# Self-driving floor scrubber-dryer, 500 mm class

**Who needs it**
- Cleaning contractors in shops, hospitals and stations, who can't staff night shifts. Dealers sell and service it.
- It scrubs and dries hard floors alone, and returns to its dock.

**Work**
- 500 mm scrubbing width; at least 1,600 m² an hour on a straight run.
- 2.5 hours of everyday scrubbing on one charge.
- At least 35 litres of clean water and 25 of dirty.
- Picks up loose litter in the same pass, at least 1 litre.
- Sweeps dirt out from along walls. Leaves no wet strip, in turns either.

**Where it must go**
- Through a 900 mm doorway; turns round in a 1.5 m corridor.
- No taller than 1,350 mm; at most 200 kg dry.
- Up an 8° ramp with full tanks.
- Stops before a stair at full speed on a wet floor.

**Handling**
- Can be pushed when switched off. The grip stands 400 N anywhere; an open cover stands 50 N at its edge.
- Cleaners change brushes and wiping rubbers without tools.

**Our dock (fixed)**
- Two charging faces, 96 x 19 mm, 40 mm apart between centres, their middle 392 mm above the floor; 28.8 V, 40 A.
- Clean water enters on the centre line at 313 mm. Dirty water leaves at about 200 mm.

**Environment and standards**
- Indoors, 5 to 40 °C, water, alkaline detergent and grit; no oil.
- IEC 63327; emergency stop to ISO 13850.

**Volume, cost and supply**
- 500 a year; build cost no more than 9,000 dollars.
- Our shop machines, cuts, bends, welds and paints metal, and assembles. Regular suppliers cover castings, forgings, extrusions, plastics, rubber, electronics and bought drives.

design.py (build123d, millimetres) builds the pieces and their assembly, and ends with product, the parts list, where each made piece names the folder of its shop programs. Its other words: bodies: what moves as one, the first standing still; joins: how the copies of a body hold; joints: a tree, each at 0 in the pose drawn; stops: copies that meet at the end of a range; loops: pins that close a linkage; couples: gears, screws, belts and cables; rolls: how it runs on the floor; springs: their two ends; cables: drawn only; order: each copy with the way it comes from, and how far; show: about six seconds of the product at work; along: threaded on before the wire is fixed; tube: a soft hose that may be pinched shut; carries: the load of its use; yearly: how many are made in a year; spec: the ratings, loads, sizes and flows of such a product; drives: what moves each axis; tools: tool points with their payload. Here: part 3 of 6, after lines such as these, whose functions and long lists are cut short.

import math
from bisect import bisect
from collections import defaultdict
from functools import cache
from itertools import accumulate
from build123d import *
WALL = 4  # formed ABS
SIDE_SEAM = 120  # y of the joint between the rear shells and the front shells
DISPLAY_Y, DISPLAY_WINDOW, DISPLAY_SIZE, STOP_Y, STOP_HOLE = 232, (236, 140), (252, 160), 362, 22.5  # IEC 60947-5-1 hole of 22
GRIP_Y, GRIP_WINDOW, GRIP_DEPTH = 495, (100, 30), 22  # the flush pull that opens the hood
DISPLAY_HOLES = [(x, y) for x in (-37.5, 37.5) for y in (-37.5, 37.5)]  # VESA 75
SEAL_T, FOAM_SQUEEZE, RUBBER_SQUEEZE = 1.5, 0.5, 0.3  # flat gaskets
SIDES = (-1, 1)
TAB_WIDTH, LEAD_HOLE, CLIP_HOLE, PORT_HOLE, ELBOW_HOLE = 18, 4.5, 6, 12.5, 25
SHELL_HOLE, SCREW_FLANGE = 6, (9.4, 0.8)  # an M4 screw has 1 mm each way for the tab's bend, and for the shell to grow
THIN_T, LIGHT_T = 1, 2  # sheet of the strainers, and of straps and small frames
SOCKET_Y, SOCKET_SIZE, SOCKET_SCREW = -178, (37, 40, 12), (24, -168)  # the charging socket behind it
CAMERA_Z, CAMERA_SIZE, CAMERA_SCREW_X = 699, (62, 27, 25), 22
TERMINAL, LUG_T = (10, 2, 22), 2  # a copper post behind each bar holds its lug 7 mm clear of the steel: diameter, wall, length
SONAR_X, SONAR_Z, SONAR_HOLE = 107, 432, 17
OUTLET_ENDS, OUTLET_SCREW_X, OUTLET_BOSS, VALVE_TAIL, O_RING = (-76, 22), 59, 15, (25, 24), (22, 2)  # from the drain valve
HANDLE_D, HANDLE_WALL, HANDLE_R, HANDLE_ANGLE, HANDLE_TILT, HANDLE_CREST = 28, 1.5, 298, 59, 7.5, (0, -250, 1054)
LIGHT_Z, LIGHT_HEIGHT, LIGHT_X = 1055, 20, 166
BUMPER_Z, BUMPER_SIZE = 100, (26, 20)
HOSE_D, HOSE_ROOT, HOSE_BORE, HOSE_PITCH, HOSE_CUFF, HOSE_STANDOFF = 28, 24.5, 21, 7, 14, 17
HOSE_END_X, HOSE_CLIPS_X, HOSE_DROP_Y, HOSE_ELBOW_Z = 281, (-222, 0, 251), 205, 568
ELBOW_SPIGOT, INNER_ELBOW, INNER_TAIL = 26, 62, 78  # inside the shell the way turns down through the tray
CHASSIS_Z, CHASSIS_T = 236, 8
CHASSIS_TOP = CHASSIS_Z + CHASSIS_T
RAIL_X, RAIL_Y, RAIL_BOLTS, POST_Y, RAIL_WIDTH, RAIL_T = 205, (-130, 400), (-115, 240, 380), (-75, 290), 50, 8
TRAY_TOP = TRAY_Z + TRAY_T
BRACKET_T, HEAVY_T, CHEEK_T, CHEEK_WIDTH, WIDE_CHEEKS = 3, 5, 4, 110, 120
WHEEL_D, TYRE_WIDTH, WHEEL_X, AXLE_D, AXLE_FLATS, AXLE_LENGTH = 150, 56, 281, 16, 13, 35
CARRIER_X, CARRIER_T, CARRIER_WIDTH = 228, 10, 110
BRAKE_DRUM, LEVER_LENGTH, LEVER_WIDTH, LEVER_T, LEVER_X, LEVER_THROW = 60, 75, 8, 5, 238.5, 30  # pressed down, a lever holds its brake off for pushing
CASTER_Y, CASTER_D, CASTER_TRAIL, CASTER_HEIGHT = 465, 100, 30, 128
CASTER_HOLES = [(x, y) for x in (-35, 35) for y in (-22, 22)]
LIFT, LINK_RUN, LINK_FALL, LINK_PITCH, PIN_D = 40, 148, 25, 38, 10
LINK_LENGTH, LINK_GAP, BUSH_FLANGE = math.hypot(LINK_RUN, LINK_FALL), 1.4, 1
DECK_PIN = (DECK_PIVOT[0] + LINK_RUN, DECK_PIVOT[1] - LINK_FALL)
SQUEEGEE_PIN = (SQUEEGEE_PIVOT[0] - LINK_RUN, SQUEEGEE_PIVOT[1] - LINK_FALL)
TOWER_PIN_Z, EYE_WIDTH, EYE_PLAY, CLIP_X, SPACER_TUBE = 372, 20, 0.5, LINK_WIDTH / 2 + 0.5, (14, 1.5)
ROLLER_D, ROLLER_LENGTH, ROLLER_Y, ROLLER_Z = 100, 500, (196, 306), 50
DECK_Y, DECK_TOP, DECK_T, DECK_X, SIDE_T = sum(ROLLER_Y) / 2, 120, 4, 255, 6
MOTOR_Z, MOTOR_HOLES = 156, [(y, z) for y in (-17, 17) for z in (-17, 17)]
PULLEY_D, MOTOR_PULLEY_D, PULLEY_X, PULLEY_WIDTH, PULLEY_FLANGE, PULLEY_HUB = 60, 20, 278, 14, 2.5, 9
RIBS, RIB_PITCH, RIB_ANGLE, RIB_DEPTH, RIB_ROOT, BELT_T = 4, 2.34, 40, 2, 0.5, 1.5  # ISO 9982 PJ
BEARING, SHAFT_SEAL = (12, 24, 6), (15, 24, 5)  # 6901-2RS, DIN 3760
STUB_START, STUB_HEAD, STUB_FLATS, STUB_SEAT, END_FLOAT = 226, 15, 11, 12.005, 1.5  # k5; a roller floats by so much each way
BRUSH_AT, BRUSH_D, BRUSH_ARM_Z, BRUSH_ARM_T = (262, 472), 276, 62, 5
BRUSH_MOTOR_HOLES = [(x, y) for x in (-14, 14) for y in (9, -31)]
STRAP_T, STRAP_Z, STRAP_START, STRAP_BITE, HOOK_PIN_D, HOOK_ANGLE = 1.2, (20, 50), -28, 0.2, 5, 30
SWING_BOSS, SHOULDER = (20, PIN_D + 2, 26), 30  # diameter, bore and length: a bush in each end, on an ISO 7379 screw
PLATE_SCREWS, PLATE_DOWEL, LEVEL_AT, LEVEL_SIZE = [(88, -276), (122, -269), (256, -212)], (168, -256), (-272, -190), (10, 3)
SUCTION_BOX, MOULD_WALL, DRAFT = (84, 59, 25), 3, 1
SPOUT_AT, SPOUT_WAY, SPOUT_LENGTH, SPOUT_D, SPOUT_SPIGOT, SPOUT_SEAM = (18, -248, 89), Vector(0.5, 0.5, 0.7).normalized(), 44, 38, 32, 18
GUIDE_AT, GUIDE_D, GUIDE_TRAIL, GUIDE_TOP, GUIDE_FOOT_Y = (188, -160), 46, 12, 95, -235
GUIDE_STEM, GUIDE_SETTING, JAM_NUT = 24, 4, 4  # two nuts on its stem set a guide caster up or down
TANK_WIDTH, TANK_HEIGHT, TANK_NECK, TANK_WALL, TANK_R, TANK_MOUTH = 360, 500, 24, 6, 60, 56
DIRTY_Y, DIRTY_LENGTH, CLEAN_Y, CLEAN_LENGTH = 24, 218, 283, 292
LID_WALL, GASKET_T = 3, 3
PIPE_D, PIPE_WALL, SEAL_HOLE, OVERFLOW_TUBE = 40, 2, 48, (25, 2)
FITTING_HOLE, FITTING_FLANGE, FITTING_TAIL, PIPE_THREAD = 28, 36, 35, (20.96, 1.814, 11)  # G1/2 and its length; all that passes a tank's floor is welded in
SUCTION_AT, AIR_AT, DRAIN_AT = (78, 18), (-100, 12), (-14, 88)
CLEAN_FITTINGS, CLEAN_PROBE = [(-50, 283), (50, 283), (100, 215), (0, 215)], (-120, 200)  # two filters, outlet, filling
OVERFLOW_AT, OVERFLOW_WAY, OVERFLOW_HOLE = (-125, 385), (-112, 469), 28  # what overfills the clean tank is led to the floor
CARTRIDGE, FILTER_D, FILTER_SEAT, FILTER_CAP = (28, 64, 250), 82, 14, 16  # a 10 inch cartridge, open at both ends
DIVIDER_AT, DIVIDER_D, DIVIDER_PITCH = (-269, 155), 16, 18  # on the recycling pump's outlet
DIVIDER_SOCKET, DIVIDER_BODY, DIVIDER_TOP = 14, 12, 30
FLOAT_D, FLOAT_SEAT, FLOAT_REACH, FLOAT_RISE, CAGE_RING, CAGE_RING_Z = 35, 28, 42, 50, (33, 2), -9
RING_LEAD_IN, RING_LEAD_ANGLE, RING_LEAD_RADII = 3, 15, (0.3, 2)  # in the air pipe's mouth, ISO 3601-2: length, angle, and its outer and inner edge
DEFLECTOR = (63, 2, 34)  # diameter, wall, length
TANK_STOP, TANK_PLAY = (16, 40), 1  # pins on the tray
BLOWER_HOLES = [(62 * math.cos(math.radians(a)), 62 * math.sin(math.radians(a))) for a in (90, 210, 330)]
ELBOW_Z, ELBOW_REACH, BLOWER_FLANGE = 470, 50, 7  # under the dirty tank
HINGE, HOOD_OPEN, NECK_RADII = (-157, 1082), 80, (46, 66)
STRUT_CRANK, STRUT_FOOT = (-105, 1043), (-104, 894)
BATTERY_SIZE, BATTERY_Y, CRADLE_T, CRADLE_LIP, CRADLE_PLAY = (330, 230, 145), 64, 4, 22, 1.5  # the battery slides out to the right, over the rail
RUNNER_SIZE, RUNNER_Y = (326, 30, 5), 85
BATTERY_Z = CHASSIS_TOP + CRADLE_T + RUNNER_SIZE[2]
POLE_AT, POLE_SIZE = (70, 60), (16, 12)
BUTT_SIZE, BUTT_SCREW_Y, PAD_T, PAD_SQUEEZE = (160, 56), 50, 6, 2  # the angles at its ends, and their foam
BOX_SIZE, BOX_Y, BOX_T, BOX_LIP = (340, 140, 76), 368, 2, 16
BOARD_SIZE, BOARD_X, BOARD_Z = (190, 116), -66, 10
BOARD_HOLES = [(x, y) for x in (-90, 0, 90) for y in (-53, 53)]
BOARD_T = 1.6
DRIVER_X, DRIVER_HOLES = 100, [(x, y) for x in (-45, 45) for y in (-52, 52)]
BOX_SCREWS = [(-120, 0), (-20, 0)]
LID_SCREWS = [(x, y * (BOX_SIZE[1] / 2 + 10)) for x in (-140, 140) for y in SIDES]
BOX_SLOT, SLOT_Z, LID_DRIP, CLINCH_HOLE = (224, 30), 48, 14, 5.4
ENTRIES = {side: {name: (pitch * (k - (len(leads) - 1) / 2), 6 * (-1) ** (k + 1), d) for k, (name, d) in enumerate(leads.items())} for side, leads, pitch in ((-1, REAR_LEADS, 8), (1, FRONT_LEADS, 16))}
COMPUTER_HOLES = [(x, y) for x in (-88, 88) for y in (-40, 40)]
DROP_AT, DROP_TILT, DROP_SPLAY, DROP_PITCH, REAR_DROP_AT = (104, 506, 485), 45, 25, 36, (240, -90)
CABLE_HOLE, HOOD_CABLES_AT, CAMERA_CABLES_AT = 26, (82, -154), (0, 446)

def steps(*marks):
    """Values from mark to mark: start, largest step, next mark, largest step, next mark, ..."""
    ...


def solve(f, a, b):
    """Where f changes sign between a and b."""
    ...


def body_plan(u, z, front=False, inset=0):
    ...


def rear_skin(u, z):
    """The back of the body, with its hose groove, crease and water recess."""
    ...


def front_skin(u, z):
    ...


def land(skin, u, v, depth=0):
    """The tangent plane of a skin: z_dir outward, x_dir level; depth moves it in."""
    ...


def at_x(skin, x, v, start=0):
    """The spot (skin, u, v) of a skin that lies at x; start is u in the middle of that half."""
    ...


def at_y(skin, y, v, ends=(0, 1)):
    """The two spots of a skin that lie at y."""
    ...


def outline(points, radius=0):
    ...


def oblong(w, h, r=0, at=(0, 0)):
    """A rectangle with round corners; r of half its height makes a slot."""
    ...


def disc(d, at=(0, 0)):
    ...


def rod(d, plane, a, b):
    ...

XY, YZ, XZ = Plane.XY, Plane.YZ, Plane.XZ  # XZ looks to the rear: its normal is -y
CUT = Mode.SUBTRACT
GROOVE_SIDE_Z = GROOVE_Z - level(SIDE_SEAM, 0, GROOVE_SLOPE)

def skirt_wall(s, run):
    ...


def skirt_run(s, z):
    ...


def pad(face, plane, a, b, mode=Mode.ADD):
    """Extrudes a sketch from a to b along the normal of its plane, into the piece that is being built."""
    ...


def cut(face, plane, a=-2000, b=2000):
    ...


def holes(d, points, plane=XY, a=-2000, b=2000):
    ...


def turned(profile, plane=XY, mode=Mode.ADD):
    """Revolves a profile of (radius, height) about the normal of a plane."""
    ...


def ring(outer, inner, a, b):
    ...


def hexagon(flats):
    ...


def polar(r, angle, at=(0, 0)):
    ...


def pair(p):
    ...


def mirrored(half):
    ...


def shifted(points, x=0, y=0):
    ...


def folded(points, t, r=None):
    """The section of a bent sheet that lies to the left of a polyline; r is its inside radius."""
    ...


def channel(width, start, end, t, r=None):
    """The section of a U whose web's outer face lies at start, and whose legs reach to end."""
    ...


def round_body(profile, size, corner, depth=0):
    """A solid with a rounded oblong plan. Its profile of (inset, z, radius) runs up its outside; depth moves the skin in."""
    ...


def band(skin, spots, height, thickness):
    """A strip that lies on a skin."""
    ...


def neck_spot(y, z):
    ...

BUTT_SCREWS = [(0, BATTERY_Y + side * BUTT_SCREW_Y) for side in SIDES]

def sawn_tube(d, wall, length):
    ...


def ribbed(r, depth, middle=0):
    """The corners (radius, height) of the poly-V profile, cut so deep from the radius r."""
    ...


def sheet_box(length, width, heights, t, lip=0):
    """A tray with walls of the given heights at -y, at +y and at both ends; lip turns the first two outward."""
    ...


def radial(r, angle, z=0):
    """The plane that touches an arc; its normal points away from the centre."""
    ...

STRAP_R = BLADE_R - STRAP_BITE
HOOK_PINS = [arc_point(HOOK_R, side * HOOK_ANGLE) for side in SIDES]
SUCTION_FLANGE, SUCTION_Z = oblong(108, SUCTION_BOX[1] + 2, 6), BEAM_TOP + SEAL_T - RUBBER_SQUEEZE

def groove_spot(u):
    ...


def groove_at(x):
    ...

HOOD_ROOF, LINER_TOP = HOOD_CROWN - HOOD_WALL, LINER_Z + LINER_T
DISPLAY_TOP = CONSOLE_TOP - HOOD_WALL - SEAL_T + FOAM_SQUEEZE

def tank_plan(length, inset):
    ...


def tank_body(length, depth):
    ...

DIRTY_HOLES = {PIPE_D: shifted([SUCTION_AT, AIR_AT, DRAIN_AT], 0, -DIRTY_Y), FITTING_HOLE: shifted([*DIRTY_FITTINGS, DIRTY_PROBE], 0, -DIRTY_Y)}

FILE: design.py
CLEAN_HOLES = {FITTING_HOLE: shifted([*CLEAN_FITTINGS, CLEAN_PROBE], 0, -CLEAN_Y), OVERFLOW_TUBE[0]: shifted([OVERFLOW_AT], 0, -CLEAN_Y)}
STOP_R, CORNER_X = TANK_R + TANK_PLAY + TANK_STOP[0] / 2, TANK_WIDTH / 2 - TANK_R
CORNER_Y = [y + side * (length / 2 - TANK_R) for y, length in ((DIRTY_Y, DIRTY_LENGTH), (CLEAN_Y, CLEAN_LENGTH)) for side in SIDES]
TANK_STOPS = [*pair(polar(STOP_R, -45, (CORNER_X, CORNER_Y[0]))), *pair(polar(STOP_R, 45, (CORNER_X, CORNER_Y[3]))),
              *pair(polar(STOP_R, math.degrees(math.asin((CORNER_Y[2] - CORNER_Y[1]) / 2 / STOP_R)), (CORNER_X, CORNER_Y[1])))]


def tank(length, floor_holes):
    with BuildPart() as p:
        add(tank_body(length, 0))
        add(tank_body(length, TANK_WALL), mode=CUT)
        cut(tank_plan(length, TANK_MOUTH), XY, TANK_HEIGHT)
        for d, points in floor_holes.items():
            holes(d, points, b=20)
    return p.part


@cache
def make_dirty_tank():
    return tank(DIRTY_LENGTH, DIRTY_HOLES)  # 30 litres


@cache
def make_clean_tank():
    return tank(CLEAN_LENGTH, CLEAN_HOLES)  # 42 litres


LID_INSET, LID_SKIRT, LID_RISE, LID_STEP, PULL_X = 29, 16, 7, 4, 48
LID_PANELS = {DIRTY_LENGTH: [(262, 120)], CLEAN_LENGTH: [(218, 150), (160, 92)]}  # raised, one on the other
LID_VENT = (0, 20)


def lid_body(length, depth):
    """Origin under the lid's roof."""
    size, top = (TANK_WIDTH - 2 * LID_INSET, length - 2 * LID_INSET), LID_WALL + LID_RISE
    pan = round_body(((-1, -LID_SKIRT - 8, 0), (1, LID_WALL, 7), (TANK_R - LID_INSET, LID_WALL, 0)), size, TANK_R - LID_INSET, depth)
    profiles = (((-8, -3, 0), (18, top, 12), (30, top, 0)), ((-8, top - 6, 0), (12, top + LID_STEP, 8), (20, top + LID_STEP, 0)))
    return pan + [round_body(profile, panel, profile[-1][0], depth) for profile, panel in zip(profiles, LID_PANELS[length])]


def lid(length):
    add(lid_body(length, 0))
    cut(oblong(500, 500), XY, -60, -LID_SKIRT)
    add(lid_body(length, LID_WALL), mode=CUT)


@cache
def make_dirty_lid():
    with BuildPart() as p:
        lid(DIRTY_LENGTH)
    return p.part


@cache
def make_deflector():
    """It hangs from the lid round the suction pipe's end, and turns the jet down into the basket."""
    return sawn_tube(*DEFLECTOR)


@cache
def make_clean_lid():
    with BuildPart() as p:
        lid(CLEAN_LENGTH)
        holes(4.5, pair((PULL_X, 0)))
        holes(3, [LID_VENT])
    return p.part


def gasket(length):
    """Closed-cell foam. On the dirty tank the blower's suction, 300 N on the lid, squeezes it by a third."""
    with BuildPart() as p:
        pad(tank_plan(length, 42) - tank_plan(length, 49), XY, 0, GASKET_T)
    return p.part


@cache
def make_dirty_gasket():
    return gasket(DIRTY_LENGTH)


@cache
def make_clean_gasket():
    return gasket(CLEAN_LENGTH)


SUCTION_PIPE, AIR_PIPE, DRAIN_PIPE, OVERFLOW_PIPE = (-40, 508), (-20, 492), (-40, TANK_WALL), (-40, 485)  # from the tanks' bottom
FILL_TOP, PROBE_LENGTH = 505, 480  # the fill pipe ends above the overflow, so that no water runs back out of the port
AIR_PIPE_LENGTH, PIPE_BORE = AIR_PIPE[1] - AIR_PIPE[0], PIPE_D - 2 * PIPE_WALL
AIR_PIPE_MOUTH = PIPE_BORE + 2 * RING_LEAD_IN * math.tan(math.radians(RING_LEAD_ANGLE))


@cache
def make_suction_pipe():
    return sawn_tube(PIPE_D, PIPE_WALL, SUCTION_PIPE[1] - SUCTION_PIPE[0])


@cache
def make_air_pipe():
    """The lead-in at its top closes the float cage's O-ring, which goes in with silicone grease."""
    top, (outer, inner) = AIR_PIPE_LENGTH, RING_LEAD_RADII
    with BuildPart() as p:
        turned([(PIPE_BORE / 2, 0), (PIPE_D / 2, 0), (PIPE_D / 2, top), (AIR_PIPE_MOUTH / 2, top, outer), (PIPE_BORE / 2, top - RING_LEAD_IN, inner)])
    return p.part


@cache
def make_drain_stub():
    return sawn_tube(PIPE_D, PIPE_WALL, DRAIN_PIPE[1] - DRAIN_PIPE[0])


@cache
def make_overflow_pipe():
    return sawn_tube(*OVERFLOW_TUBE, OVERFLOW_PIPE[1] - OVERFLOW_PIPE[0])


BASKET_X, BASKET_SIZE = 23, (192, 101, 80)
BAR_AT, BAR_TUBE, BAR_LENGTH = (-60, 70), (8, 1.5), BASKET_SIZE[1] - 2 * THIN_T  # x, z of its handle


@cache
def make_basket_handle():
    return sawn_tube(*BAR_TUBE, BAR_LENGTH)


@cache
def make_debris_basket():
    """It hangs in the dirty tank's mouth, round the suction pipe."""
    pipe = (SUCTION_AT[0] - BASKET_X, SUCTION_AT[1] - DIRTY_Y)
    with BuildPart() as p:
        sheet_box(*BASKET_SIZE[:2], (BASKET_SIZE[2] + 1,) * 2 + (BASKET_SIZE[2] - 6,), THIN_T, 8)
        holes(PIPE_D + 1, [pipe])
        holes(3.5, [(x, y) for x in range(-84, 25, 12) for y in range(-36, 37, 12)], b=2)
        holes(3.5, [(x, z) for x in range(-84, 85, 12) for z in (20, 32, 44)], XZ)
    return p.part


# ---------------------------------------------------------------- supply and controls
@cache
def make_battery_cradle():
    """A channel whose lips keep the battery down."""
    y, h = BATTERY_SIZE[1] / 2 + CRADLE_PLAY + CRADLE_T, BATTERY_Z - CHASSIS_TOP + BATTERY_SIZE[2] + CRADLE_PLAY + CRADLE_T
    with BuildPart() as p:
        pad(folded([(CRADLE_LIP - y, h), (-y, h), (-y, 0), (y, 0), (y, h), (y - CRADLE_LIP, h)], CRADLE_T), YZ, -BATTERY_SIZE[0] / 2, BATTERY_SIZE[0] / 2)
    return p.part


@cache
def make_battery_runner():
    with BuildPart() as p:
        pad(oblong(*RUNNER_SIZE[:2], 5), XY, 0, RUNNER_SIZE[2])
    return p.part


BUTT_X = BATTERY_SIZE[0] / 2 + PAD_T - PAD_SQUEEZE


@cache
def make_battery_stop():
    """Origin on the rail, between its screws; the battery lies toward -x."""
    with BuildPart() as p:
        pad(folded([(BUTT_X - RAIL_X, BUTT_SIZE[1]), (BUTT_X - RAIL_X, 0), (14, 0)], CRADLE_T), XZ, -BUTT_SIZE[0] / 2, BUTT_SIZE[0] / 2)
        holes(6.6, shifted(BUTT_SCREWS, 0, -BATTERY_Y))
    return p.part


@cache
def make_battery_pad():
    with BuildPart() as p:
        pad(oblong(BUTT_SIZE[0] - 10, BUTT_SIZE[1] - 16, 4), XY, 0, PAD_T)
    return p.part


@cache
def make_control_box():
    """Its walls meet at the corners, which are sealed with a bead of polyurethane; the driver's heat goes through its floor into the chassis."""
    (length, width, height), t = BOX_SIZE, BOX_T
    with BuildPart() as p:
        sheet_box(length, width, (height,) * 3, t, BOX_LIP)
        for side in SIDES:
            pad(oblong(length, t, at=(0, side * (width - t) / 2)), XY, 3 * t, height - 3 * t)
            pad(oblong(t, width - 2 * t - 1.6, at=(side * (length - t) / 2, 0)), XY, 3 * t, height)
        holes(4.5, [*shifted(DRIVER_HOLES, DRIVER_X), *BOX_SCREWS], b=3)
        holes(4.2, shifted(BOARD_HOLES, BOARD_X), b=3)
        holes(CLINCH_HOLE, LID_SCREWS)
        cut(oblong(*BOX_SLOT, 6, (0, SLOT_Z)), XZ)
    return p.part


LID_Z = BOX_SIZE[2] + SEAL_T - FOAM_SQUEEZE


@cache
def make_box_gasket():
    length, width, _ = BOX_SIZE
    with BuildPart() as p:
        pad(oblong(length, width + 2 * BOX_LIP, 3) - oblong(length - 20, width, 5), XY, 0, SEAL_T)
        holes(4.5, LID_SCREWS)
    return p.part


@cache
def make_box_lid():
    """Its ends are turned down, so that drips run off outside the box."""
    with BuildPart() as p:
        pad(channel(BOX_SIZE[0] + 4 * BOX_T + 1, BOX_T, -LID_DRIP, BOX_T), XZ, -BOX_SIZE[1] / 2 - BOX_LIP, BOX_SIZE[1] / 2 + BOX_LIP)
        holes(4.5, LID_SCREWS)
        holes(CLINCH_HOLE, COMPUTER_HOLES)
    return p.part


@cache
def make_power_board():
    with BuildPart() as p:
        pad(oblong(*BOARD_SIZE), XY, 0, BOARD_T)
        holes(3.2, BOARD_HOLES)
    return p.part


# ---------------------------------------------------------------- standard parts
# width and height of the head, and size of the key. Screws in tapped holes have a locking patch
HEADS = {"ISO4762": {4: (7, 4, 3), 5: (8.5, 5, 4), 6: (10, 6, 5), 8: (13, 8, 6)}, "ISO7380": {3: (5.7, 1.65, 2), 4: (7.6, 2.2, 2.5), 5: (9.5, 2.75, 3), 6: (10.5, 3.3, 4)},
         "ISO4017": {8: (13, 5.3, 13)}, "ISO4026": {4: (0, 0, 2), 5: (0, 0, 2.5), 6: (0, 0, 3), 12: (0, 0, 6)}}
# thread, flats, height of the hexagon, height
NUTS = {"ISO4035 M8": (8, 13, 4, 4), "ISO4035 M12x1": (12, 18, 6, 6), "M22x1": (22, 27, 5, 5), "ISO10511 M4": (4, 7, 3.2, 5), "ISO10511 M6": (6, 10, 5.2, 7),
        "ISO10511 M8": (8, 13, 6.8, 9.2), "ISO10511 M16x1.5": (16, 24, 14.8, 19.6)}


@cache
def make_screw(standard, d, length):
    with BuildPart() as p:
        turned([(0, -length), (d / 2 - 0.4, -length), (d / 2, 0.4 - length), (d / 2, 0), (0, 0)])
        width, height, key = HEADS[standard][d]
        if standard == "ISO4017":
            pad(hexagon(width), XY, 0, height)
        elif standard == "ISO4762":
            turned([(0, 0), (width / 2, 0), (width / 2, height, d / 10), (0, height)])
        elif standard == "ISO7380":
            turned([(0, 0), (width / 2, 0), (width / 2, height * 0.15), (width * 0.38, height * 0.75, height), (width * 0.2, height), (0, height)])
        if standard != "ISO4017":
            cut(hexagon(key), XY, height - (height * 0.55 or d * 0.5))
    return p.part


@cache
def make_nut(name):
    d, flats, hexagon_height, height = NUTS[name]
    with BuildPart() as p:
        pad(hexagon(flats), XY, 0, hexagon_height)
        pad(disc(flats * 0.9), XY, 0, height)
        holes(d, [(0, 0)])
    return p.part


@cache
def make_clinch_nut():
    with BuildPart() as p:
        turned([(2, -0.9), (CLINCH_HOLE / 2, -0.9), (CLINCH_HOLE / 2, 0), (3.95, 0), (3.95, 2), (2, 2)])
    return p.part


@cache
def make_insert():
    with BuildPart() as p:
        turned(ring(5, 4, -8, 0))
    return p.part


@cache
def make_buffer():
    with BuildPart() as p:
        turned([(0, -2), (4.25, -2), (5, 0), (0, 0)])
    return p.part


@cache
def make_wing_nut():
    with BuildPart() as p:
        turned([(3, 0), (6, 0), (4.8, 7.8), (3, 7.8)])
        pad(outline(mirrored([(5, 2), (15, 12, 2), (11, 15.6, 1.5), (3.5, 7)])), XZ, -1.2, 1.2)
        holes(6, [(0, 0)])
    return p.part


@cache
def make_ring(outer, inner, height):
    """A washer, a bearing's ring, a standoff, a dowel or a magnet."""
    with BuildPart() as p:
        turned(ring(outer, inner, 0, height))
    return p.part


@cache
def make_bearing_ring(outer):
    bore, d, width = BEARING
    r = 7.9 + 0.05 * outer
    race = [(r, 0), (r, 2 - 0.02 * outer), (r + 1, 2.5), (r + 1, width - 2.5), (r, width - 2 + 0.02 * outer), (r, width)]
    with BuildPart() as p:
        turned([*race, *(((d if outer else bore) / 2, z) for z in (width, 0))])
    return p.part


@cache
def make_shaft_seal():
    """Its lip leans toward the wet side, -z."""
    bore, d, width = SHAFT_SEAL
    with BuildPart() as p:
        turned([(d / 2 + 0.1, 0), (d / 2 + 0.1, width), (bore / 2 + 0.6, width), (bore / 2 - 0.2, 1.5), (bore / 2 + 0.6, 0.5), (bore / 2 + 1.6, 0.5), (bore / 2 + 1.6, width - 1.5), (d / 2 - 1.2, width - 1.5), (d / 2 - 1.2, 0)])
    return p.part


@cache
def make_e_clip(groove, outer, thickness):
    with BuildPart() as p:
        turned(ring(outer, groove, 0, thickness))
        cut(outline([(0, 0), (outer, -0.6 * outer), (outer, 0.6 * outer)]), XY)
    return p.part


@cache
def make_flanged_bush():
    with BuildPart() as p:
        turned([(5.02, -BUSH_FLANGE), (9, -BUSH_FLANGE), (9, 0), (6, 0), (6, CHEEK_T), (5.02, CHEEK_T)])
    return p.part


@cache
def make_shoulder_screw():
    with BuildPart() as p:
        turned([(0, -SHOULDER - 14), (4, -SHOULDER - 14), (4, -SHOULDER), (4.99, -SHOULDER), (4.99, 0), (8, 0), (8, 7), (0, 7)])
        cut(hexagon(5), XY, 3)
    return p.part


@cache
def make_skin_screw():
    d, t = SCREW_FLANGE
    with BuildPart() as p:
        add(make_screw("ISO7380", 4, 10))
        pad(disc(d), XY, 0, t)
    return p.part


@cache
def make_o_ring(bore, cord):
    with BuildPart() as p:
        Torus((bore + cord) / 2, cord / 2)
    return p.part


# ---------------------------------------------------------------- bought units
HUB = WHEEL_X - CARRIER_X  # from the wheel's middle to the axle's shoulder


@cache
def make_hub_stator():
    """The axle points to -z; the drum on it is the parking brake, with a window for its release lever."""
    with BuildPart() as p:
        turned([(0, -HUB - AXLE_LENGTH), (AXLE_D / 2, -HUB - AXLE_LENGTH), (AXLE_D / 2, -HUB), (13, -HUB), (13, 3 - HUB), (BRAKE_DRUM / 2, 3 - HUB), (BRAKE_DRUM / 2, -34), (12.5, -34), (12.5, -24.8), (54, -24.8), (54, 24.8), (0, 24.8)])
        for side in SIDES:
            cut(oblong(4, 20, at=(side * (AXLE_FLATS / 2 + 2), 0)), XY, -HUB - AXLE_LENGTH - 1, -HUB)
        flanks = [(polar(LEVER_WIDTH / 2, 180 + side * (90 + LEVER_THROW / 2)), 180 + side * LEVER_THROW / 2) for side in SIDES]
        window = outline([flanks[0][0], *(polar(BRAKE_DRUM, way, root) for root, way in flanks), flanks[1][0]])
        cut(window + disc(48.2) - disc(36), XY, LEVER_X - WHEEL_X - LEVER_T / 2 - 0.05, LEVER_X - WHEEL_X + LEVER_T / 2 + 0.05)
    return p.part


@cache
def make_brake_lever():
    """Its ring cams the brake's armature off, and stays at either end; the arm points to -x."""
    with BuildPart() as p:
        pad(disc(48) + oblong(LEVER_LENGTH, LEVER_WIDTH, 3, (-LEVER_LENGTH / 2, 0)) + oblong(20, 14, 6, (10 - LEVER_LENGTH, 0)) - disc(36.1), XY, -LEVER_T / 2, LEVER_T / 2)
    return p.part


@cache
def make_hub_rotor():
    with BuildPart() as p:
        turned([(12.55, -32), (46, -32), (52, -29), (63, -29), (63, 29), (52, 29), (40, 35, 10), (0, 35), (0, 25), (54.2, 25), (54.2, -25), (12.55, -25)])
        for k in range(8):
            pad(disc(7, polar(57.5, 45 * k)), XY, -32, -29)
            pad(disc(7, polar(57.5, 45 * k)), XY, 29, 32)
    return p.part


@cache
def make_tyre():
    with BuildPart() as p:
        turned([(63, -TYRE_WIDTH / 2), (WHEEL_D / 2, -TYRE_WIDTH / 2, 4), (WHEEL_D / 2, TYRE_WIDTH / 2, 4), (63, TYRE_WIDTH / 2)])
    return p.part


def caster_fork(height, d, width, trail, crown, neck):
    """Origin on the swivel, at the caster's top; the wheel trails toward -y."""
    axle, r = (-trail, d / 2 - height), crown / 2
    turned([(neck / 2 + 0.05, -10.1), (r, -10.1), (r, -15), (neck / 2 + 0.05, -15)])
    for side in SIDES:
        x = side * (width / 2 + 2.5)
        pad(outline([(r * 0.5, -14), (-r * 0.5, -14), (axle[0] - d / 7, axle[1] - d / 8, d / 10), (axle[0] + d / 7, axle[1] - d / 8, d / 10)]), YZ, x - 1.5, x + 1.5)
    pad(disc(d / 10, axle), YZ, -width / 2 - 6, width / 2 + 6)


def caster_race(crown, neck):
    turned([(0, 0), (crown / 2, 0), (crown / 2, -10), (neck / 2, -10), (neck / 2, -15.1), (neck / 2 + 4, -15.1), (neck / 2 + 4, -18), (0, -18)])


def caster_wheel(d, width):
    with BuildPart() as p:
        turned([(d / 20 + 0.05, -width / 2 - 0.8), (d / 8, -width / 2 - 0.8), (d / 8, -width / 4), (d * 0.36, -width / 4), (d * 0.36, -width / 2), (d / 2, -width / 2, width / 5),
                (d / 2, width / 2, width / 5), (d * 0.36, width / 2), (d * 0.36, width / 4), (d / 8, width / 4), (d / 8, width / 2 + 0.8), (d / 20 + 0.05, width / 2 + 0.8)])
    return p.part


@cache
def make_caster_plate():
    with BuildPart() as p:
        pad(oblong(92, 66, 6), XY, -4, 0)
        caster_race(54, 18)
        holes(9, CASTER_HOLES)
    return p.part


@cache
def make_caster_fork():
    with BuildPart() as p:
        caster_fork(CASTER_HEIGHT, CASTER_D, 32, CASTER_TRAIL, 54, 18)
    return p.part


@cache
def make_caster_wheel():
    return caster_wheel(CASTER_D, 32)


@cache
def make_guide_stem():
    with BuildPart() as p:
        caster_race(28, 6)
        pad(disc(8), XY, 0, GUIDE_STEM)
    return p.part


@cache
def make_guide_fork():
    with BuildPart() as p:
        caster_fork(GUIDE_TOP, GUIDE_D, 15, GUIDE_TRAIL, 28, 6)
    return p.part


@cache
def make_guide_wheel():
    return caster_wheel(GUIDE_D, 15)


def eye():
    pad(disc(20), YZ, -EYE_WIDTH / 2, EYE_WIDTH / 2)
    holes(PIN_D + 0.05, [(0, 0)], YZ)


def actuator_case(length):
    """Origin on its upper pin; its motor hangs beside the tube."""
    with BuildPart() as p:
        pad(oblong(70, 38, 19, (16, 0)), XY, -34, -12)
        pad(disc(30), XY, -length, -34)
        pad(disc(35, (33, 0)), XY, -105, -34)
        pad(oblong(14, 14), XY, -13, -6)
        eye()
        holes(18.1, [(0, 0)], b=-36)
    return p.part


def piston_rod(d, length):
    """Origin on its pin."""
    with BuildPart() as p:
        pad(disc(d), XY, 6, length)
        eye()
    return p.part


DECK_REACH, SQUEEGEE_REACH = (TOWER_PIN_Z - pin[1] - LINK_PITCH for pin in (DECK_PIN, SQUEEGEE_PIN))


@cache
def make_deck_actuator():
    return actuator_case(DECK_REACH - LIFT - 16)


@cache
def make_deck_actuator_rod():
    return piston_rod(18, DECK_REACH - LIFT - 38)


@cache
def make_squeegee_actuator():
    return actuator_case(SQUEEGEE_REACH - LIFT - 16)


@cache
def make_squeegee_actuator_rod():
    return piston_rod(18, SQUEEGEE_REACH - LIFT - 38)


STRUT_SHUT = math.dist(STRUT_CRANK, STRUT_FOOT)
STRUT_OPEN = math.dist(polar(math.dist(STRUT_CRANK, HINGE), math.degrees(math.atan2(STRUT_CRANK[1] - HINGE[1], STRUT_CRANK[0] - HINGE[0])) + HOOD_OPEN, HINGE), STRUT_FOOT)
STRUT_STROKE, STRUT_TUBE = STRUT_OPEN - STRUT_SHUT, 120


@cache
def make_strut_tube():
    with BuildPart() as p:
        turned([(0, 6), (7.5, 6), (7.5, STRUT_TUBE), (3.05, STRUT_TUBE), (3.05, STRUT_TUBE - 12), (6, STRUT_TUBE - 12), (6, 16), (0, 16)])
        eye()
    return p.part


@cache
def make_strut_rod():
    """Its piston meets the tube's head when the hood is open. A spring then tips the sleeve forward onto the tube's end, which locks the hood; a finger presses it back."""
    piston, sleeve = STRUT_SHUT - (STRUT_TUBE - 12 - STRUT_STROKE), STRUT_OPEN - STRUT_TUBE - 1
    with BuildPart() as p:
        turned([(0, 6), (3, 6), (3, 11), (9, 11), (9, sleeve), (8, sleeve), (8, 13), (3, 13), (3, piston), (5.95, piston), (5.95, piston + 8), (0, piston + 8)])
        eye()
    return p.part


@cache
def make_roller():
    """Ten rows of bristles on a core, with a socket for a stub at each end."""
    half = ROLLER_LENGTH / 2
    with BuildPart() as p:
        for k in range(5):
            pad(oblong(ROLLER_D, 7).rotate(Axis.Z, 36 * k), XY, -half + 2, half - 2)
        pad(disc(ROLLER_D - 0.2), XY, -half, half, Mode.INTERSECT)
        pad(disc(56), XY, -half, half)
        for a, b in ((-half, END_FLOAT - STUB_START), (STUB_START - END_FLOAT, half)):
            cut(disc(STUB_HEAD + 0.1) & oblong(20, STUB_FLATS + 0.1), XY, a, b)
    return p.part


@cache
def make_roller_motor():
    """Origin on its flange."""
    with BuildPart() as p:
        turned([(0, -165), (28, -165), (31.5, -160), (31.5, 0), (4.05, 0), (4.05, -30), (0, -30)])
        holes(5, MOTOR_HOLES, a=-10)
    return p.part


@cache
def make_roller_motor_shaft():
    with BuildPart() as p:
        pad(disc(8), XY, -29.9, PULLEY_X + PULLEY_WIDTH - DECK_X)
        cut(oblong(10, 2, at=(0, 4.5)), XY, PULLEY_X - PULLEY_HUB - DECK_X)
    return p.part


BELT_CENTRES = math.hypot(ROLLER_Y[0] - DECK_Y, MOTOR_Z - ROLLER_Z)


@cache
def make_belt():
    """Origin on the roller's axis; the motor lies along +x."""
    big, small, half = PULLEY_D / 2, MOTOR_PULLEY_D / 2, RIBS * RIB_PITCH / 2
    a, far = math.degrees(math.acos((big - small) / BELT_CENTRES)), (BELT_CENTRES, 0)
    section = outline([(big + BELT_T, half), (big + BELT_T, -half), (big, -half), *ribbed(big, RIB_DEPTH - 0.4), (big, half)])
    with BuildPart() as p:
        for side in SIDES:
            run = Plane((0, 0, 0), x_dir=(*polar(1, side * a), 0), z_dir=(*polar(1, side * (a - 90)), 0))
            pad(section, run, 0, BELT_CENTRES * math.sin(math.radians(a)))
        revolve(Rot(0, 0, a) * (XZ * section), Axis.Z, 360 - 2 * a)
        revolve(Pos(far) * Rot(0, 0, -a) * Pos(small - big, 0) * (XZ * section), Axis((*far, 0), (0, 0, 1)), 2 * a)
    return p.part


@cache
def make_brush_motor():
    """A worm gear motor; origin on its face, the output points to -z."""
    with BuildPart() as p:
        pad(oblong(38, 58, 9, (0, -11)), XY, 0, 34)
        pad(disc(31, (0, 17)), XZ, 40, 96)
        holes(8.1, [(0, 0)], b=20)
        holes(4, BRUSH_MOTOR_HOLES, b=9)
    return p.part


BRUSH_HUB = (30, 52)  # from the floor
BRUSH_SHAFT = BRUSH_ARM_Z + BRUSH_ARM_T - BRUSH_HUB[0] - 5


@cache
def make_brush_motor_shaft():
    with BuildPart() as p:
        pad(disc(8), XY, -BRUSH_SHAFT, 19.9)
        cut(oblong(10, 2, at=(0, 4)), XY, -BRUSH_SHAFT, -BRUSH_SHAFT + BRUSH_HUB[1] - BRUSH_HUB[0] - 5)
        holes(4, [(0, 0)], b=10 - BRUSH_SHAFT)
    return p.part


@cache
def make_side_brush():
    """Origin on the floor."""
    root, tip = Vector(16, 0, BRUSH_HUB[0] + 9), Vector(BRUSH_D / 2 - 1, 0, 4)
    with BuildPart() as p:
        turned([(2.25, BRUSH_HUB[0]), (26, BRUSH_HUB[0]), (26, BRUSH_HUB[1] - 8), (12, BRUSH_HUB[1]), (2.25, BRUSH_HUB[1])])
        add([Solid.make_cone(2.5, 4, (tip - root).length, Plane(root, z_dir=tip - root)).rotate(Axis.Z, 20 * k) for k in range(18)])
        cut(disc(8.1) - oblong(10, 2, at=(0, 4.05)), XY, BRUSH_HUB[0] + 5)
    return p.part


@cache
def make_spout():
    """A hose elbow; origin where its axes meet."""
    foot = SUCTION_Z + SUCTION_BOX[2] - SPOUT_AT[2]
    with BuildPart() as p:
        for d, mode in ((SPOUT_D, Mode.ADD), (SPOUT_SPIGOT - 4, CUT)):
            turned([(0, -d / 2), (d / 2, -d / 2, d / 2 - 1), (d / 2, SPOUT_LENGTH), (0, SPOUT_LENGTH)], Plane((0, 0, 0), z_dir=SPOUT_WAY), mode)
        turned(ring(SPOUT_D + 2, SPOUT_D - 1, SPOUT_SEAM, SPOUT_SEAM + 1), Plane((0, 0, 0), z_dir=SPOUT_WAY), CUT)
        cut(oblong(90, 90), XY, -40, foot)
        turned(ring(SPOUT_SPIGOT - 0.05, SPOUT_SPIGOT - 5, foot - 8, foot + 1))
    return p.part


@cache
def make_knob():
    with BuildPart() as p:
        turned([(0, -24), (4, -24), (4, 0), (9, 0), (10, 8), (18, 10), (18, 20, 2), (9, 22), (0, 22)])
        holes(8, [polar(20, 360 / 7 * k) for k in range(7)], a=0)
    return p.part


@cache
def make_level():
    d, height = LEVEL_SIZE
    with BuildPart() as p:
        turned([(0, 0), (d / 2, 0), (d / 2, height), (d / 2 - 1, height), (d / 2 - 1, height - 0.5), (0, height - 0.5)])
    return p.part


@cache
def make_small_knob():
    with BuildPart() as p:
        turned([(0, -12), (3, -12), (3, 0), (6, 0), (6, 6), (14, 6), (14, 16, 2), (0, 16)])
    return p.part


@cache
def make_hand_screw(d):
    """A knurled head on a collar; 12 mm of thread."""
    with BuildPart() as p:
        turned([(0, -12), (d / 2, -12), (d / 2, 0), (0.95 * d, 0), (0.95 * d, 1.5 * d), (2 * d, 1.5 * d), (2 * d, 2.3 * d), (0, 2.3 * d)])
    return p.part


LATCH_ANGLE = -25.6
LATCH = radial(STRAP_R + STRAP_T, LATCH_ANGLE, sum(STRAP_Z) / 2)


@cache
def make_latch():
    """A toggle latch, shut; its loop lies round the left pin. Origin under its base."""
    pin = LATCH.to_local_coords(Vector(*HOOK_PINS[0], LATCH.origin.Z))
    bar = pin.X - HOOK_PIN_D / 2 - 1.25
    with BuildPart() as p:
        pad(oblong(26, 22, 3), XY, 0, 1.5)
        for side in SIDES:
            pad(outline([(-11, 1), (11, 1), (9, 9, 2), (-9, 12, 3)]), XZ, side * 6 - 0.75, side * 6 + 0.75)
            add(Solid.make_cylinder(1.25, math.hypot(-22 - bar, 9, 5 - pin.Z), Plane((-22, 0, pin.Z + 5.5), z_dir=(bar + 22, side * 9, 0))))
            pad(oblong(2.5, 10, 1.2, (bar, pin.Z + 1.5)), XZ, side * 9 - 1.25, side * 9 + 1.25)
        pad(disc(4, (-5, 7)), XZ, -10, 10)
        add(Solid.make_cylinder(2, 22, Plane((-24, 0, pin.Z + 5.5), z_dir=(22, 0, 1.5 - pin.Z))))
        pad(oblong(14, 13, 2, (11, 0)), XY, 6, 9)
        pad(oblong(2.5, 20, 1.2, (bar, 0)), XY, pin.Z - 3.5, pin.Z - 1)
    return p.part


@cache
def make_latch_grip():
    with BuildPart() as p:
        pad(oblong(32, 17, 4, (34, 0)) - oblong(25, 10, 2, (33.5, 0)), XY, 5.5, 9.5)
    return p.part


def unit(body, height, pitch, width):
    """A bought unit on a foot with two holes."""
    pad(oblong(pitch + 14, width, 4), XY, 0, 4)
    pad(body, XY, 4, height)
    holes(5.5, pair((pitch / 2, 0)))


def barbs(d, points, plane, a, b):
    for at in points:
        pad(disc(d, at) - disc(d - 3, at), plane, a, b)


@cache
def make_pump():
    with BuildPart() as p:
        unit(oblong(60, 30, 4), 14, 110, 50)
        pad(disc(44, (0, 34)), YZ, -46, 14)
        pad(oblong(52, 52, 10, (0, 34)), YZ, 14, 46)
        barbs(10, [(30, -13), (30, 13)], XY, 58, 78)
    return p.part


@cache
def make_hose_divider():
    """It is pushed on the recycling pump's outlet, and has a tail for each filter. Origin on the outlet's end."""
    tails = pair((DIVIDER_PITCH / 2, 0))
    with BuildPart() as p:
        pad(disc(DIVIDER_D), XY, -DIVIDER_SOCKET, 0)
        pad(oblong(DIVIDER_PITCH + DIVIDER_D, DIVIDER_D, DIVIDER_D / 2), XY, 0, DIVIDER_BODY)
        barbs(10, tails, XY, DIVIDER_BODY, DIVIDER_TOP)
        cut(oblong(DIVIDER_PITCH + 8, 8, 4), XY, 2, DIVIDER_BODY - 2)
        holes(10, [(0, 0)], b=0)
        holes(7, [(0, 0)], b=DIVIDER_BODY / 2)
        holes(7, tails, a=DIVIDER_BODY / 2)
    return p.part


@cache
def make_solenoid_valve():
    with BuildPart() as p:
        unit(oblong(60, 30, 4), 30, 76, 32)
        pad(oblong(26, 28, 5), XY, 30, 66)
        barbs(10, pair((22, 0)), XY, 30, 50)
    return p.part


RING_Z = 5 - VALVE_TAIL[1]


@cache
def make_drain_valve():
    """Its lower tail passes the chassis, and has a groove for an O-ring."""
    d, reach = VALVE_TAIL
    with BuildPart() as p:
        unit(oblong(50, 42, 8), 60, 64, 42)
        pad(disc(d), XY, -CHASSIS_T - reach, 82)
        turned(ring(d + 1, O_RING[0], RING_Z - CHASSIS_T - 1.3, RING_Z - CHASSIS_T + 1.3), mode=CUT)
        holes(19, [(0, 0)])
    return p.part


@cache
def make_contactor():
    """Its two studs lie under a cover."""
    with BuildPart() as p:
        unit(disc(42), 56, 56, 30)
        pad(oblong(38, 20, 8), XY, 56, 70)
        holes(9, pair((10, 0)), a=66)
    return p.part


FUSE_STUDS = {"logic": -21, "battery": -7, "charging": 7, "drive": 21}


@cache
def make_fuse_block():
    """Under its cover lie the battery's stud, and one behind each of the three fuses."""
    with BuildPart() as p:
        unit(oblong(60, 30, 4), 30, 76, 32)
        pad(oblong(60, 22, 4), XY, 30, 44)
        holes(9, [(x, 0) for x in FUSE_STUDS.values()], a=40)
    return p.part


@cache
def make_lidar():
    with BuildPart() as p:
        unit(oblong(62, 62, 10), 30, 80, 50)
        turned([(0, 30), (29, 30), (26, 62, 4), (0, 62)])
    return p.part


@cache
def make_drop_sensor():
    with BuildPart() as p:
        pad(oblong(46, 18, 3), XY, 0, 3)
        pad(oblong(24, 18, 3), XY, 3, 22)
        holes(4.5, pair((DROP_PITCH / 2, 0)))
    return p.part


@cache
def make_service_ports():
    """USB, Ethernet and the main switch."""
    with BuildPart() as p:
        pad(oblong(78, 30, 3), XY, 0, 5)
        pad(oblong(54, 30, 3), XY, 5, 34)
        holes(4.5, pair((33, 0)))
        for size, x in (((6, 13), -19), ((14, 16), -4), ((14, 14, 7), 16)):
            cut(oblong(*size, at=(x, 0)), XY, 24)
    return p.part


@cache
def make_charging_socket():
    """Two shrouded poles, open toward -y. Origin under the crown plate, over its middle."""
    (w, length, h), ear = SOCKET_SIZE, (SOCKET_SCREW[0], SOCKET_SCREW[1] - SOCKET_Y)
    with BuildPart() as p:
        pad(oblong(w, length), XY, -h, 0)
        pad(oblong(2 * ear[0] + 10, 12, 3, (0, ear[1])), XY, -3, 0)
        holes(4.5, pair(ear))
        for at in pair((w / 4, -h / 2)):
            cut(oblong(w / 2 - 4, h - 4, 1, at), XZ, 0)
    return p.part


@cache
def make_battery():
    with BuildPart() as p:
        pad(oblong(*BATTERY_SIZE[:2], 8), XY, 0, BATTERY_SIZE[2])
        chamfer(p.edges().group_by(Axis.Z)[-1] + p.edges().group_by(Axis.Z)[0], 2)
        for at in pair(POLE_AT):
            pad(disc(POLE_SIZE[0], at), XY, BATTERY_SIZE[2], BATTERY_SIZE[2] + POLE_SIZE[1])
    return p.part


@cache
def make_pole_boot():
    r, h = POLE_SIZE[0] / 2, POLE_SIZE[1]
    with BuildPart() as p:
        turned([(r - 0.3, 0), (r + 5, 0), (r + 4, h + 3, 3), (6, h + 3), (6, h), (r - 0.3, h)])
    return p.part


@cache
def make_blower():
    """It hangs under the tray; origin on its flange."""
    with BuildPart() as p:
        turned([(SEAL_HOLE / 2, 0), (70, 0), (70, -BLOWER_FLANGE), (40, -BLOWER_FLANGE), (40, -16), (54, -16, 6), (54, -76, 8), (42, -76), (42, -118, 6), (0, -118), (0, -30), (SEAL_HOLE / 2, -30)])
        barbs(32, [(0, -52)], XZ, 40, 76)
        holes(5.5, BLOWER_HOLES, a=-10)
    return p.part


@cache
def make_wheel_driver():
    with BuildPart() as p:
        pad(oblong(104, 118, 3), XY, 0, 4)
        pad(oblong(104, 92, 3), XY, 4, 32)
        holes(4.5, DRIVER_HOLES)
    return p.part

@cache
def make_computer():
    with BuildPart() as p:
        pad(oblong(190, 112, 4), XY, 0, 4)
        pad(oblong(162, 112, 4), XY, 4, 54)
        for x in range(-70, 71, 14):
            cut(oblong(7, 120, at=(x, 0)), XY, 44)
        holes(4.5, COMPUTER_HOLES)
    return p.part


@cache
def make_camera():
    """It looks along +z; origin on its back."""
    with BuildPart() as p:
        pad(oblong(*CAMERA_SIZE[:2], 3.5), XY, 0, CAMERA_SIZE[2])
        cut(oblong(50, 15, 4), XY, CAMERA_SIZE[2] - 1)
        holes(7, [(x, 0) for x in (-19, -8, 3, 19)], a=CAMERA_SIZE[2] - 2)
        holes(4, pair((CAMERA_SCREW_X, 0)), b=8)
    return p.part


@cache
def make_sonar_holder():
    with BuildPart() as p:
        turned([(0, -22), (SONAR_HOLE / 2 + 0.3, -22), (SONAR_HOLE / 2 + 0.3, 0), (10, 0), (9.5, 1.5), (6.8, 1.5), (6.8, -8), (0, -8)])
    return p.part


@cache
def make_display():
    with BuildPart() as p:
        pad(oblong(*DISPLAY_SIZE, 8), XY, 0, DISPLAY_TOP - LINER_TOP)
        holes(4, DISPLAY_HOLES, b=8)
    return p.part


@cache
def make_flush_pull():
    """Origin under its flange; the fingers go under the lip at its rear."""
    (w, h), wall = GRIP_WINDOW, 1.5
    with BuildPart() as p:
        pad(oblong(w - 0.6, h - 0.6, 6), XY, -GRIP_DEPTH, 0)
        pad(oblong(w + 10, h + 10, 10), XY, 0, wall)
        cut(oblong(w - 0.6 - 2 * wall, h - 0.6 - 2 * wall, 4.5), XY, wall - GRIP_DEPTH, -wall)
        cut(oblong(w - 0.6 - 2 * wall, h - 11, 4.5, (0, 3.7)), XY, -2 * wall)
    return p.part


@cache
def make_cable_lug():
    """Origin under its eye; its barrel is turned up."""
    with BuildPart() as p:
        pad(oblong(22, 11, 5.5, (5.5, 0)), XY, 0, LUG_T)
        pad(disc(8, (11, 0)), XY, LUG_T, 16)
        holes(5.3, [(0, 0)])
    return p.part


@cache
def make_stop_body():
    with BuildPart() as p:
        turned([(0, -42), (11, -42), (11, 0), (15, 0), (15, 4), (7.05, 4), (7.05, -12), (0, -12)])
    return p.part


@cache
def make_stop_cap():
    with BuildPart() as p:
        turned([(0, -8), (7, -8), (7, 9), (20, 9), (20, 17, 4), (10, 20), (0, 20)])
    return p.part


@cache
def make_lid_pull():
    with BuildPart() as p:
        pad(channel(2 * PULL_X + 10, 26, 0, 10, 3), XZ, -6, 6)
        holes(4, pair((PULL_X, 0)), b=10)
    return p.part


@cache
def make_handle_cap():
    with BuildPart() as p:
        turned([(0, -8), (HANDLE_D / 2 - HANDLE_WALL - 0.05, -8), (HANDLE_D / 2 - HANDLE_WALL, 0), (HANDLE_D / 2, 0), (HANDLE_D / 2, 13, 12), (0, 13)])
    return p.part


def grommet(bore, outer, flange, length=TANK_WALL + 3):
    """The half section of a rubber sleeve at its free size; origin on its flange."""
    return [(bore / 2, -3), (flange / 2, -3), (flange / 2, 0), (outer / 2, 0), (outer / 2, length), (bore / 2, length)]


@cache
def make_cable_grommet():
    with BuildPart() as p:
        turned(grommet(CABLE_HOLE - 3, CABLE_HOLE + 0.6, 30, CHASSIS_T))
    return p.part


@cache
def make_hose_grommet():
    with BuildPart() as p:
        turned(grommet(SPOUT_D - 1, SEAL_HOLE + 0.6, 54, CHASSIS_T))
    return p.part


@cache
def make_cable_entry(side):
    """A split plate that seals round each cable. Origin on the box's wall; z points inward."""
    w, h = BOX_SLOT
    with BuildPart() as p:
        pad(oblong(w + 10, h + 10, 8), XY, -4, 0)
        pad(oblong(w + 0.6, h + 0.6, 6.3), XY, 0, BOX_T + 1)
        for x, z, d in ENTRIES[side].values():
            holes(d, [(x, side * z)])
    return p.part


@cache
def make_pipe_seal():
    with BuildPart() as p:
        turned(grommet(PIPE_D - 1.2, SEAL_HOLE + 0.6, 54))
    return p.part


THREAD_R, THREAD_LENGTH = PIPE_THREAD[0] / 2, PIPE_THREAD[2]
FITTING_FOOT = TANK_WALL - THREAD_LENGTH - 1
FITTING_BODY = [(FITTING_FLANGE / 2, FITTING_FOOT), (FITTING_FLANGE / 2, 0), (FITTING_HOLE / 2, 0), (FITTING_HOLE / 2, TANK_WALL), (THREAD_R, TANK_WALL), (THREAD_R, FITTING_FOOT)]


@cache
def make_probe_boss():
    """Origin on the tank's bottom."""
    with BuildPart() as p:
        turned(FITTING_BODY)
    return p.part


@cache
def make_tank_fitting():
    """The same boss with a tail for a hose."""
    with BuildPart() as p:
        turned([(3.5, -FITTING_TAIL), (5, -FITTING_TAIL), (5, FITTING_FOOT - 4), (FITTING_HOLE / 2, FITTING_FOOT - 4), (FITTING_HOLE / 2, FITTING_FOOT), *FITTING_BODY, (3.5, FITTING_FOOT)])
    return p.part


PROBE_SEAT = FITTING_FOOT - SEAL_T + RUBBER_SQUEEZE


@cache
def make_level_probe():
    """Origin on the tank's bottom."""
    with BuildPart() as p:
        turned([(0, -FITTING_TAIL), (6, -FITTING_TAIL), (6, PROBE_SEAT), (THREAD_R, PROBE_SEAT), (THREAD_R, PROBE_SEAT + THREAD_LENGTH), (5, PROBE_SEAT + THREAD_LENGTH), (5, PROBE_LENGTH), (0, PROBE_LENGTH)])
        pad(hexagon(30), XY, PROBE_SEAT - 8, PROBE_SEAT)
    return p.part


def screwed_in(bore):
    """The start of the profile of what is screwed into a tank fitting from above; origin on its shoulder."""
    return [(bore / 2, -THREAD_LENGTH), (THREAD_R, -THREAD_LENGTH), (THREAD_R, 0)]


@cache
def make_strainer():
    """It is screwed out by hand through the tank's mouth."""
    with BuildPart() as p:
        turned([*screwed_in(14), (16, 0), (16, 120, 3), (0, 120), (0, 117), (14.5, 117), (14.5, 3), (7, 3)])
        for k in range(4):
            cut(oblong(4, 100, 2, (0, 58)), XZ.rotated((0, 0, 45 * k)))
    return p.part


@cache
def make_fill_pipe():
    with BuildPart() as p:
        turned([*screwed_in(15), (14, 0), (14, 12), (THREAD_R, 12), (THREAD_R, FILL_TOP - TANK_WALL), (7.5, FILL_TOP - TANK_WALL)])
    return p.part


FILTER_TOP = FILTER_SEAT + CARTRIDGE[2]


@cache
def make_filter_housing():
    """The water rises round the cartridge, passes it inward, and leaves through the cap."""
    r, spigot = FILTER_D / 2, CARTRIDGE[0] / 2 - 0.5
    with BuildPart() as p:
        turned([*screwed_in(12), (r, 0, 4), (r, FILTER_TOP - 1), (r - 4, FILTER_TOP - 1), (r - 4, 4), (22, 4), (22, FILTER_SEAT), (spigot, FILTER_SEAT), (spigot, FILTER_SEAT + 8), (0, FILTER_SEAT + 8), (0, 11), (6, 11)])
        holes(6, [(0, 7.5)], YZ, -24, 24)
    return p.part


@cache
def make_filter():
    with BuildPart() as p:
        turned(ring(CARTRIDGE[1], CARTRIDGE[0], 0, CARTRIDGE[2]))
    return p.part


@cache
def make_filter_cap():
    """Origin on the face that clamps the cartridge."""
    r, spigot = FILTER_D / 2, CARTRIDGE[0] / 2 - 0.5
    with BuildPart() as p:
        turned([(8, -8), (spigot, -8), (spigot, 0), (r, 0), (r, -FILTER_CAP), (r + 4, -FILTER_CAP), (r + 4, 5, 3), (8, 5)])
    return p.part


FLOAT_HIGH = -math.sqrt(FLOAT_D ** 2 - FLOAT_SEAT ** 2) / 2
FLOAT_LOW = FLOAT_HIGH - FLOAT_RISE


@cache
def make_float_cage():
    """The blower draws from below, through a mesh round the ball, which shuts the way when the tank is full."""
    floor, cage = FLOAT_LOW - FLOAT_D / 2, (0, FLOAT_REACH)
    with BuildPart() as p:
        pad(oblong(PIPE_D + 4, PIPE_D + FLOAT_REACH + 2, PIPE_D / 2, (0, FLOAT_REACH / 2 - 1)), XY, 0, 24)
        cut(oblong(PIPE_D, PIPE_D + FLOAT_REACH - 2, PIPE_D / 2 - 2, (0, FLOAT_REACH / 2 - 1)), XY, 2, 22)
        bore = PIPE_D - 2 * PIPE_WALL
        turned([(0, -16), (bore / 2 - 1.3, -16), (bore / 2 - 0.3, -14), (bore / 2 - 0.3, 0), (0, 0)])
        turned(ring(bore, CAGE_RING[0], CAGE_RING_Z - 1.3, CAGE_RING_Z + 1.3), mode=CUT)
        pad(disc(PIPE_D, cage), XY, floor - 2, 0)
        holes(FLOAT_D + 2, [cage], a=floor, b=0)
        holes(FLOAT_SEAT, [cage], a=-1, b=3)
        holes(FLOAT_SEAT, [(0, 0)], a=-17, b=3)
        for plane in (YZ, XZ.offset(-FLOAT_REACH)):
            cut(oblong(18, -floor - 14, 4, (FLOAT_REACH * (plane == YZ), floor / 2)), plane, -PIPE_D / 2 - 1, PIPE_D / 2 + 1)
    return p.part


@cache
def make_float_ball():
    with BuildPart() as p:
        Sphere(FLOAT_D / 2)
    return p.part


def pipe_end(ways, d):
    """A socket for a pipe, with a tail of diameter d along each way; origin where their axes meet."""
    with BuildPart() as p:
        turned([(0, -24), (24, -24, 10), (24, 40), (0, 40)])
        for size, mode in ((d, Mode.ADD), (d - 5, CUT)):
            add([rod(size, Plane((0, 0, 0), z_dir=way), 0, ELBOW_REACH) for way in ways], mode=mode)
        shoulder = TRAY_TOP + SUCTION_PIPE[0] - ELBOW_Z
        turned([(0, -20), (PIPE_D / 2 - PIPE_WALL, -20, 6), (PIPE_D / 2 - PIPE_WALL, shoulder), (PIPE_D / 2, shoulder), (PIPE_D / 2, 41), (0, 41)], mode=CUT)
    return p.part


@cache
def make_suction_elbow():
    return pipe_end([(0, -1, 0)], SPOUT_D)


@cache
def make_drain_tee():
    return pipe_end([(-1, 0, 0), (0, -1, 0)], 25)


@cache
def hose_line():
    """Along the groove from the stowed end, then down the left side to the elbow."""
    start, leave = groove_at(HOSE_END_X)[1], -solve(lambda u: land(*groove_spot(u)).origin.Y - 105, 0, 1)
    points = [land(*groove_spot(u), -HOSE_STANDOFF).origin for u in steps(start, 0.08, leave)]
    for y, drop, standoff in ((148, 9, 5), (182, 34, 17)):  # over the groove's lower flank
        _, u, z = at_y(front_skin, y, GROOVE_SIDE_Z - drop)[1]
        points.append(Vector(*body_plan(-u, z, True, -standoff), z))
    points += [land(*at_y(front_skin, HOSE_DROP_Y, z)[1], -HOSE_STANDOFF).origin for z in (GROOVE_SIDE_Z - 95, HOSE_ELBOW_Z + 45, HOSE_ELBOW_Z + 20)]
    return Edge.make_spline(points)


def on_hose(t):
    """The plane across the hose; its x points away from the robot."""
    at, way = hose_line() @ t, hose_line() % t
    return Plane(at, z_dir=way, x_dir=way.cross(Vector(at.X, at.Y - SIDE_SEAM, 0)).cross(way))


@cache
def make_drain_hose():
    """Its stowed end has a smooth cuff."""
    n, cuff = round(hose_line().length / HOSE_PITCH) * 2, on_hose(0).offset(-HOSE_CUFF)
    with BuildPart() as p:
        add(Solid.make_loft([cuff * disc(HOSE_D).outer_wire(), *(on_hose(k / n) * disc(HOSE_ROOT if k % 2 else HOSE_D).outer_wire() for k in range(n + 1))], ruled=True))
        add(Solid.make_loft([cuff * disc(HOSE_BORE).outer_wire(), *(on_hose(k / 60) * disc(HOSE_BORE).outer_wire() for k in range(61))], ruled=True), mode=CUT)
    return p.part


@cache
def make_hose_clip():
    """The hose runs along z; its foot points to -x."""
    r = HOSE_D / 2
    with BuildPart() as p:
        pad((disc(2 * r + 4) - disc(2 * r + 0.2) - oblong(20, 22, at=(14, 0))).faces()[0], XY, -5, 5)
        for side in SIDES:
            pad(disc(6, polar(r + 3.5, side * 52)), XY, -5, 5)
        wall = -HOSE_STANDOFF - WALL
        turned([(0, wall - 4), (2, wall - 4), (CLIP_HOLE / 2 + 0.6, wall - 0.3), (CLIP_HOLE / 2, wall - 0.3), (CLIP_HOLE / 2, 1 - HOSE_STANDOFF), (4.5, 1.6 - HOSE_STANDOFF), (4.5, -r - 1), (0, -r - 1)], YZ)
    return p.part


@cache
def make_hose_cap():
    """It is pushed over the hose's stowed end."""
    with BuildPart() as p:
        turned([(0, 0), (HOSE_D / 2 - 0.4, 0), (HOSE_D / 2 - 0.4, -13), (16, -13), (14, 21, 3), (0, 21)])
    return p.part


@cache
def make_cap_strap():
    """It ties the cap to the hose. Origin as for the cap; +x points away from the robot."""
    root = on_hose(0).offset(-HOSE_CUFF).to_local_coords(hose_line() @ (52 / hose_line().length))
    with BuildPart() as p:
        pad(folded([(root.X + HOSE_D / 2, -root.Z), (38, -root.Z + 12), (30, 24), (4, 24)], 3, 20), XZ, -6, 6)
    return p.part


@cache
def make_hose_elbow():
    """Its spigot passes the shell along -z; the hose comes down along -y."""
    with BuildPart() as p:
        turned([(0, HOSE_STANDOFF + 17), (17, HOSE_STANDOFF + 17, 10), (17, 0.4), (ELBOW_HOLE / 2 - 0.02, 0.4), (ELBOW_HOLE / 2 - 0.02, -ELBOW_SPIGOT), (0, -ELBOW_SPIGOT)])
        pad(disc(HOSE_D, (0, HOSE_STANDOFF)), XZ, -19.5, 0)
        pad(disc(HOSE_BORE + 0.6, (0, HOSE_STANDOFF)), XZ, -30, -19.5)
        holes(20, [(0, 0)], b=HOSE_STANDOFF + 10)
        holes(17, [(0, HOSE_STANDOFF)], XZ, b=0)
    return p.part


INNER_WAY = (*polar(1, -45), 0)


@cache
def make_inner_elbow():
    """It is cemented on the hose elbow's spigot, and has the same origin; its tail points aft and down."""
    tail, mouth = Plane((0, 0, -INNER_ELBOW), z_dir=INNER_WAY), -WALL - 2
    with BuildPart() as p:
        turned([(0, -INNER_ELBOW - 15.5), (15.5, -INNER_ELBOW - 15.5, 12), (15.5, mouth), (0, mouth)])
        add(rod(ELBOW_HOLE, tail, 0, INNER_TAIL))
        add(rod(20, tail, 0, INNER_TAIL), mode=CUT)
        turned([(0, -INNER_ELBOW - 11), (11, -INNER_ELBOW - 11, 8), (11, -ELBOW_SPIGOT), (ELBOW_HOLE / 2 + 0.02, -ELBOW_SPIGOT), (ELBOW_HOLE / 2 + 0.02, 0), (0, 0)], mode=CUT)
    return p.part


@cache
def make_light_strip():
    ends = [at_x(rear_skin, x, LIGHT_Z)[1] for x in (-LIGHT_X, LIGHT_X)]
    with BuildPart() as p:
        band(rear_skin, [(u, LIGHT_Z) for u in steps(ends[0], 0.02, ends[1])], LIGHT_HEIGHT, 2)
    return p.part


def skirt_band(a, b, z, height, thickness):
    with BuildPart() as p:
        band(skirt_wall, [(s, skirt_run(s, z)) for s in steps(a, (b - a) / 40, b)], height, thickness)
    return p.part


@cache
def make_bumper():
    return skirt_band(1.3, 2.7, BUMPER_Z, *BUMPER_SIZE)


@cache
def make_rub_strip():
    return skirt_band(neck_spot(-42, 58)[1][1], neck_spot(72, 58)[1][1], 58, 14, 6)


@cache
def make_left_rub_strip():
    return make_rub_strip().mirror(YZ)
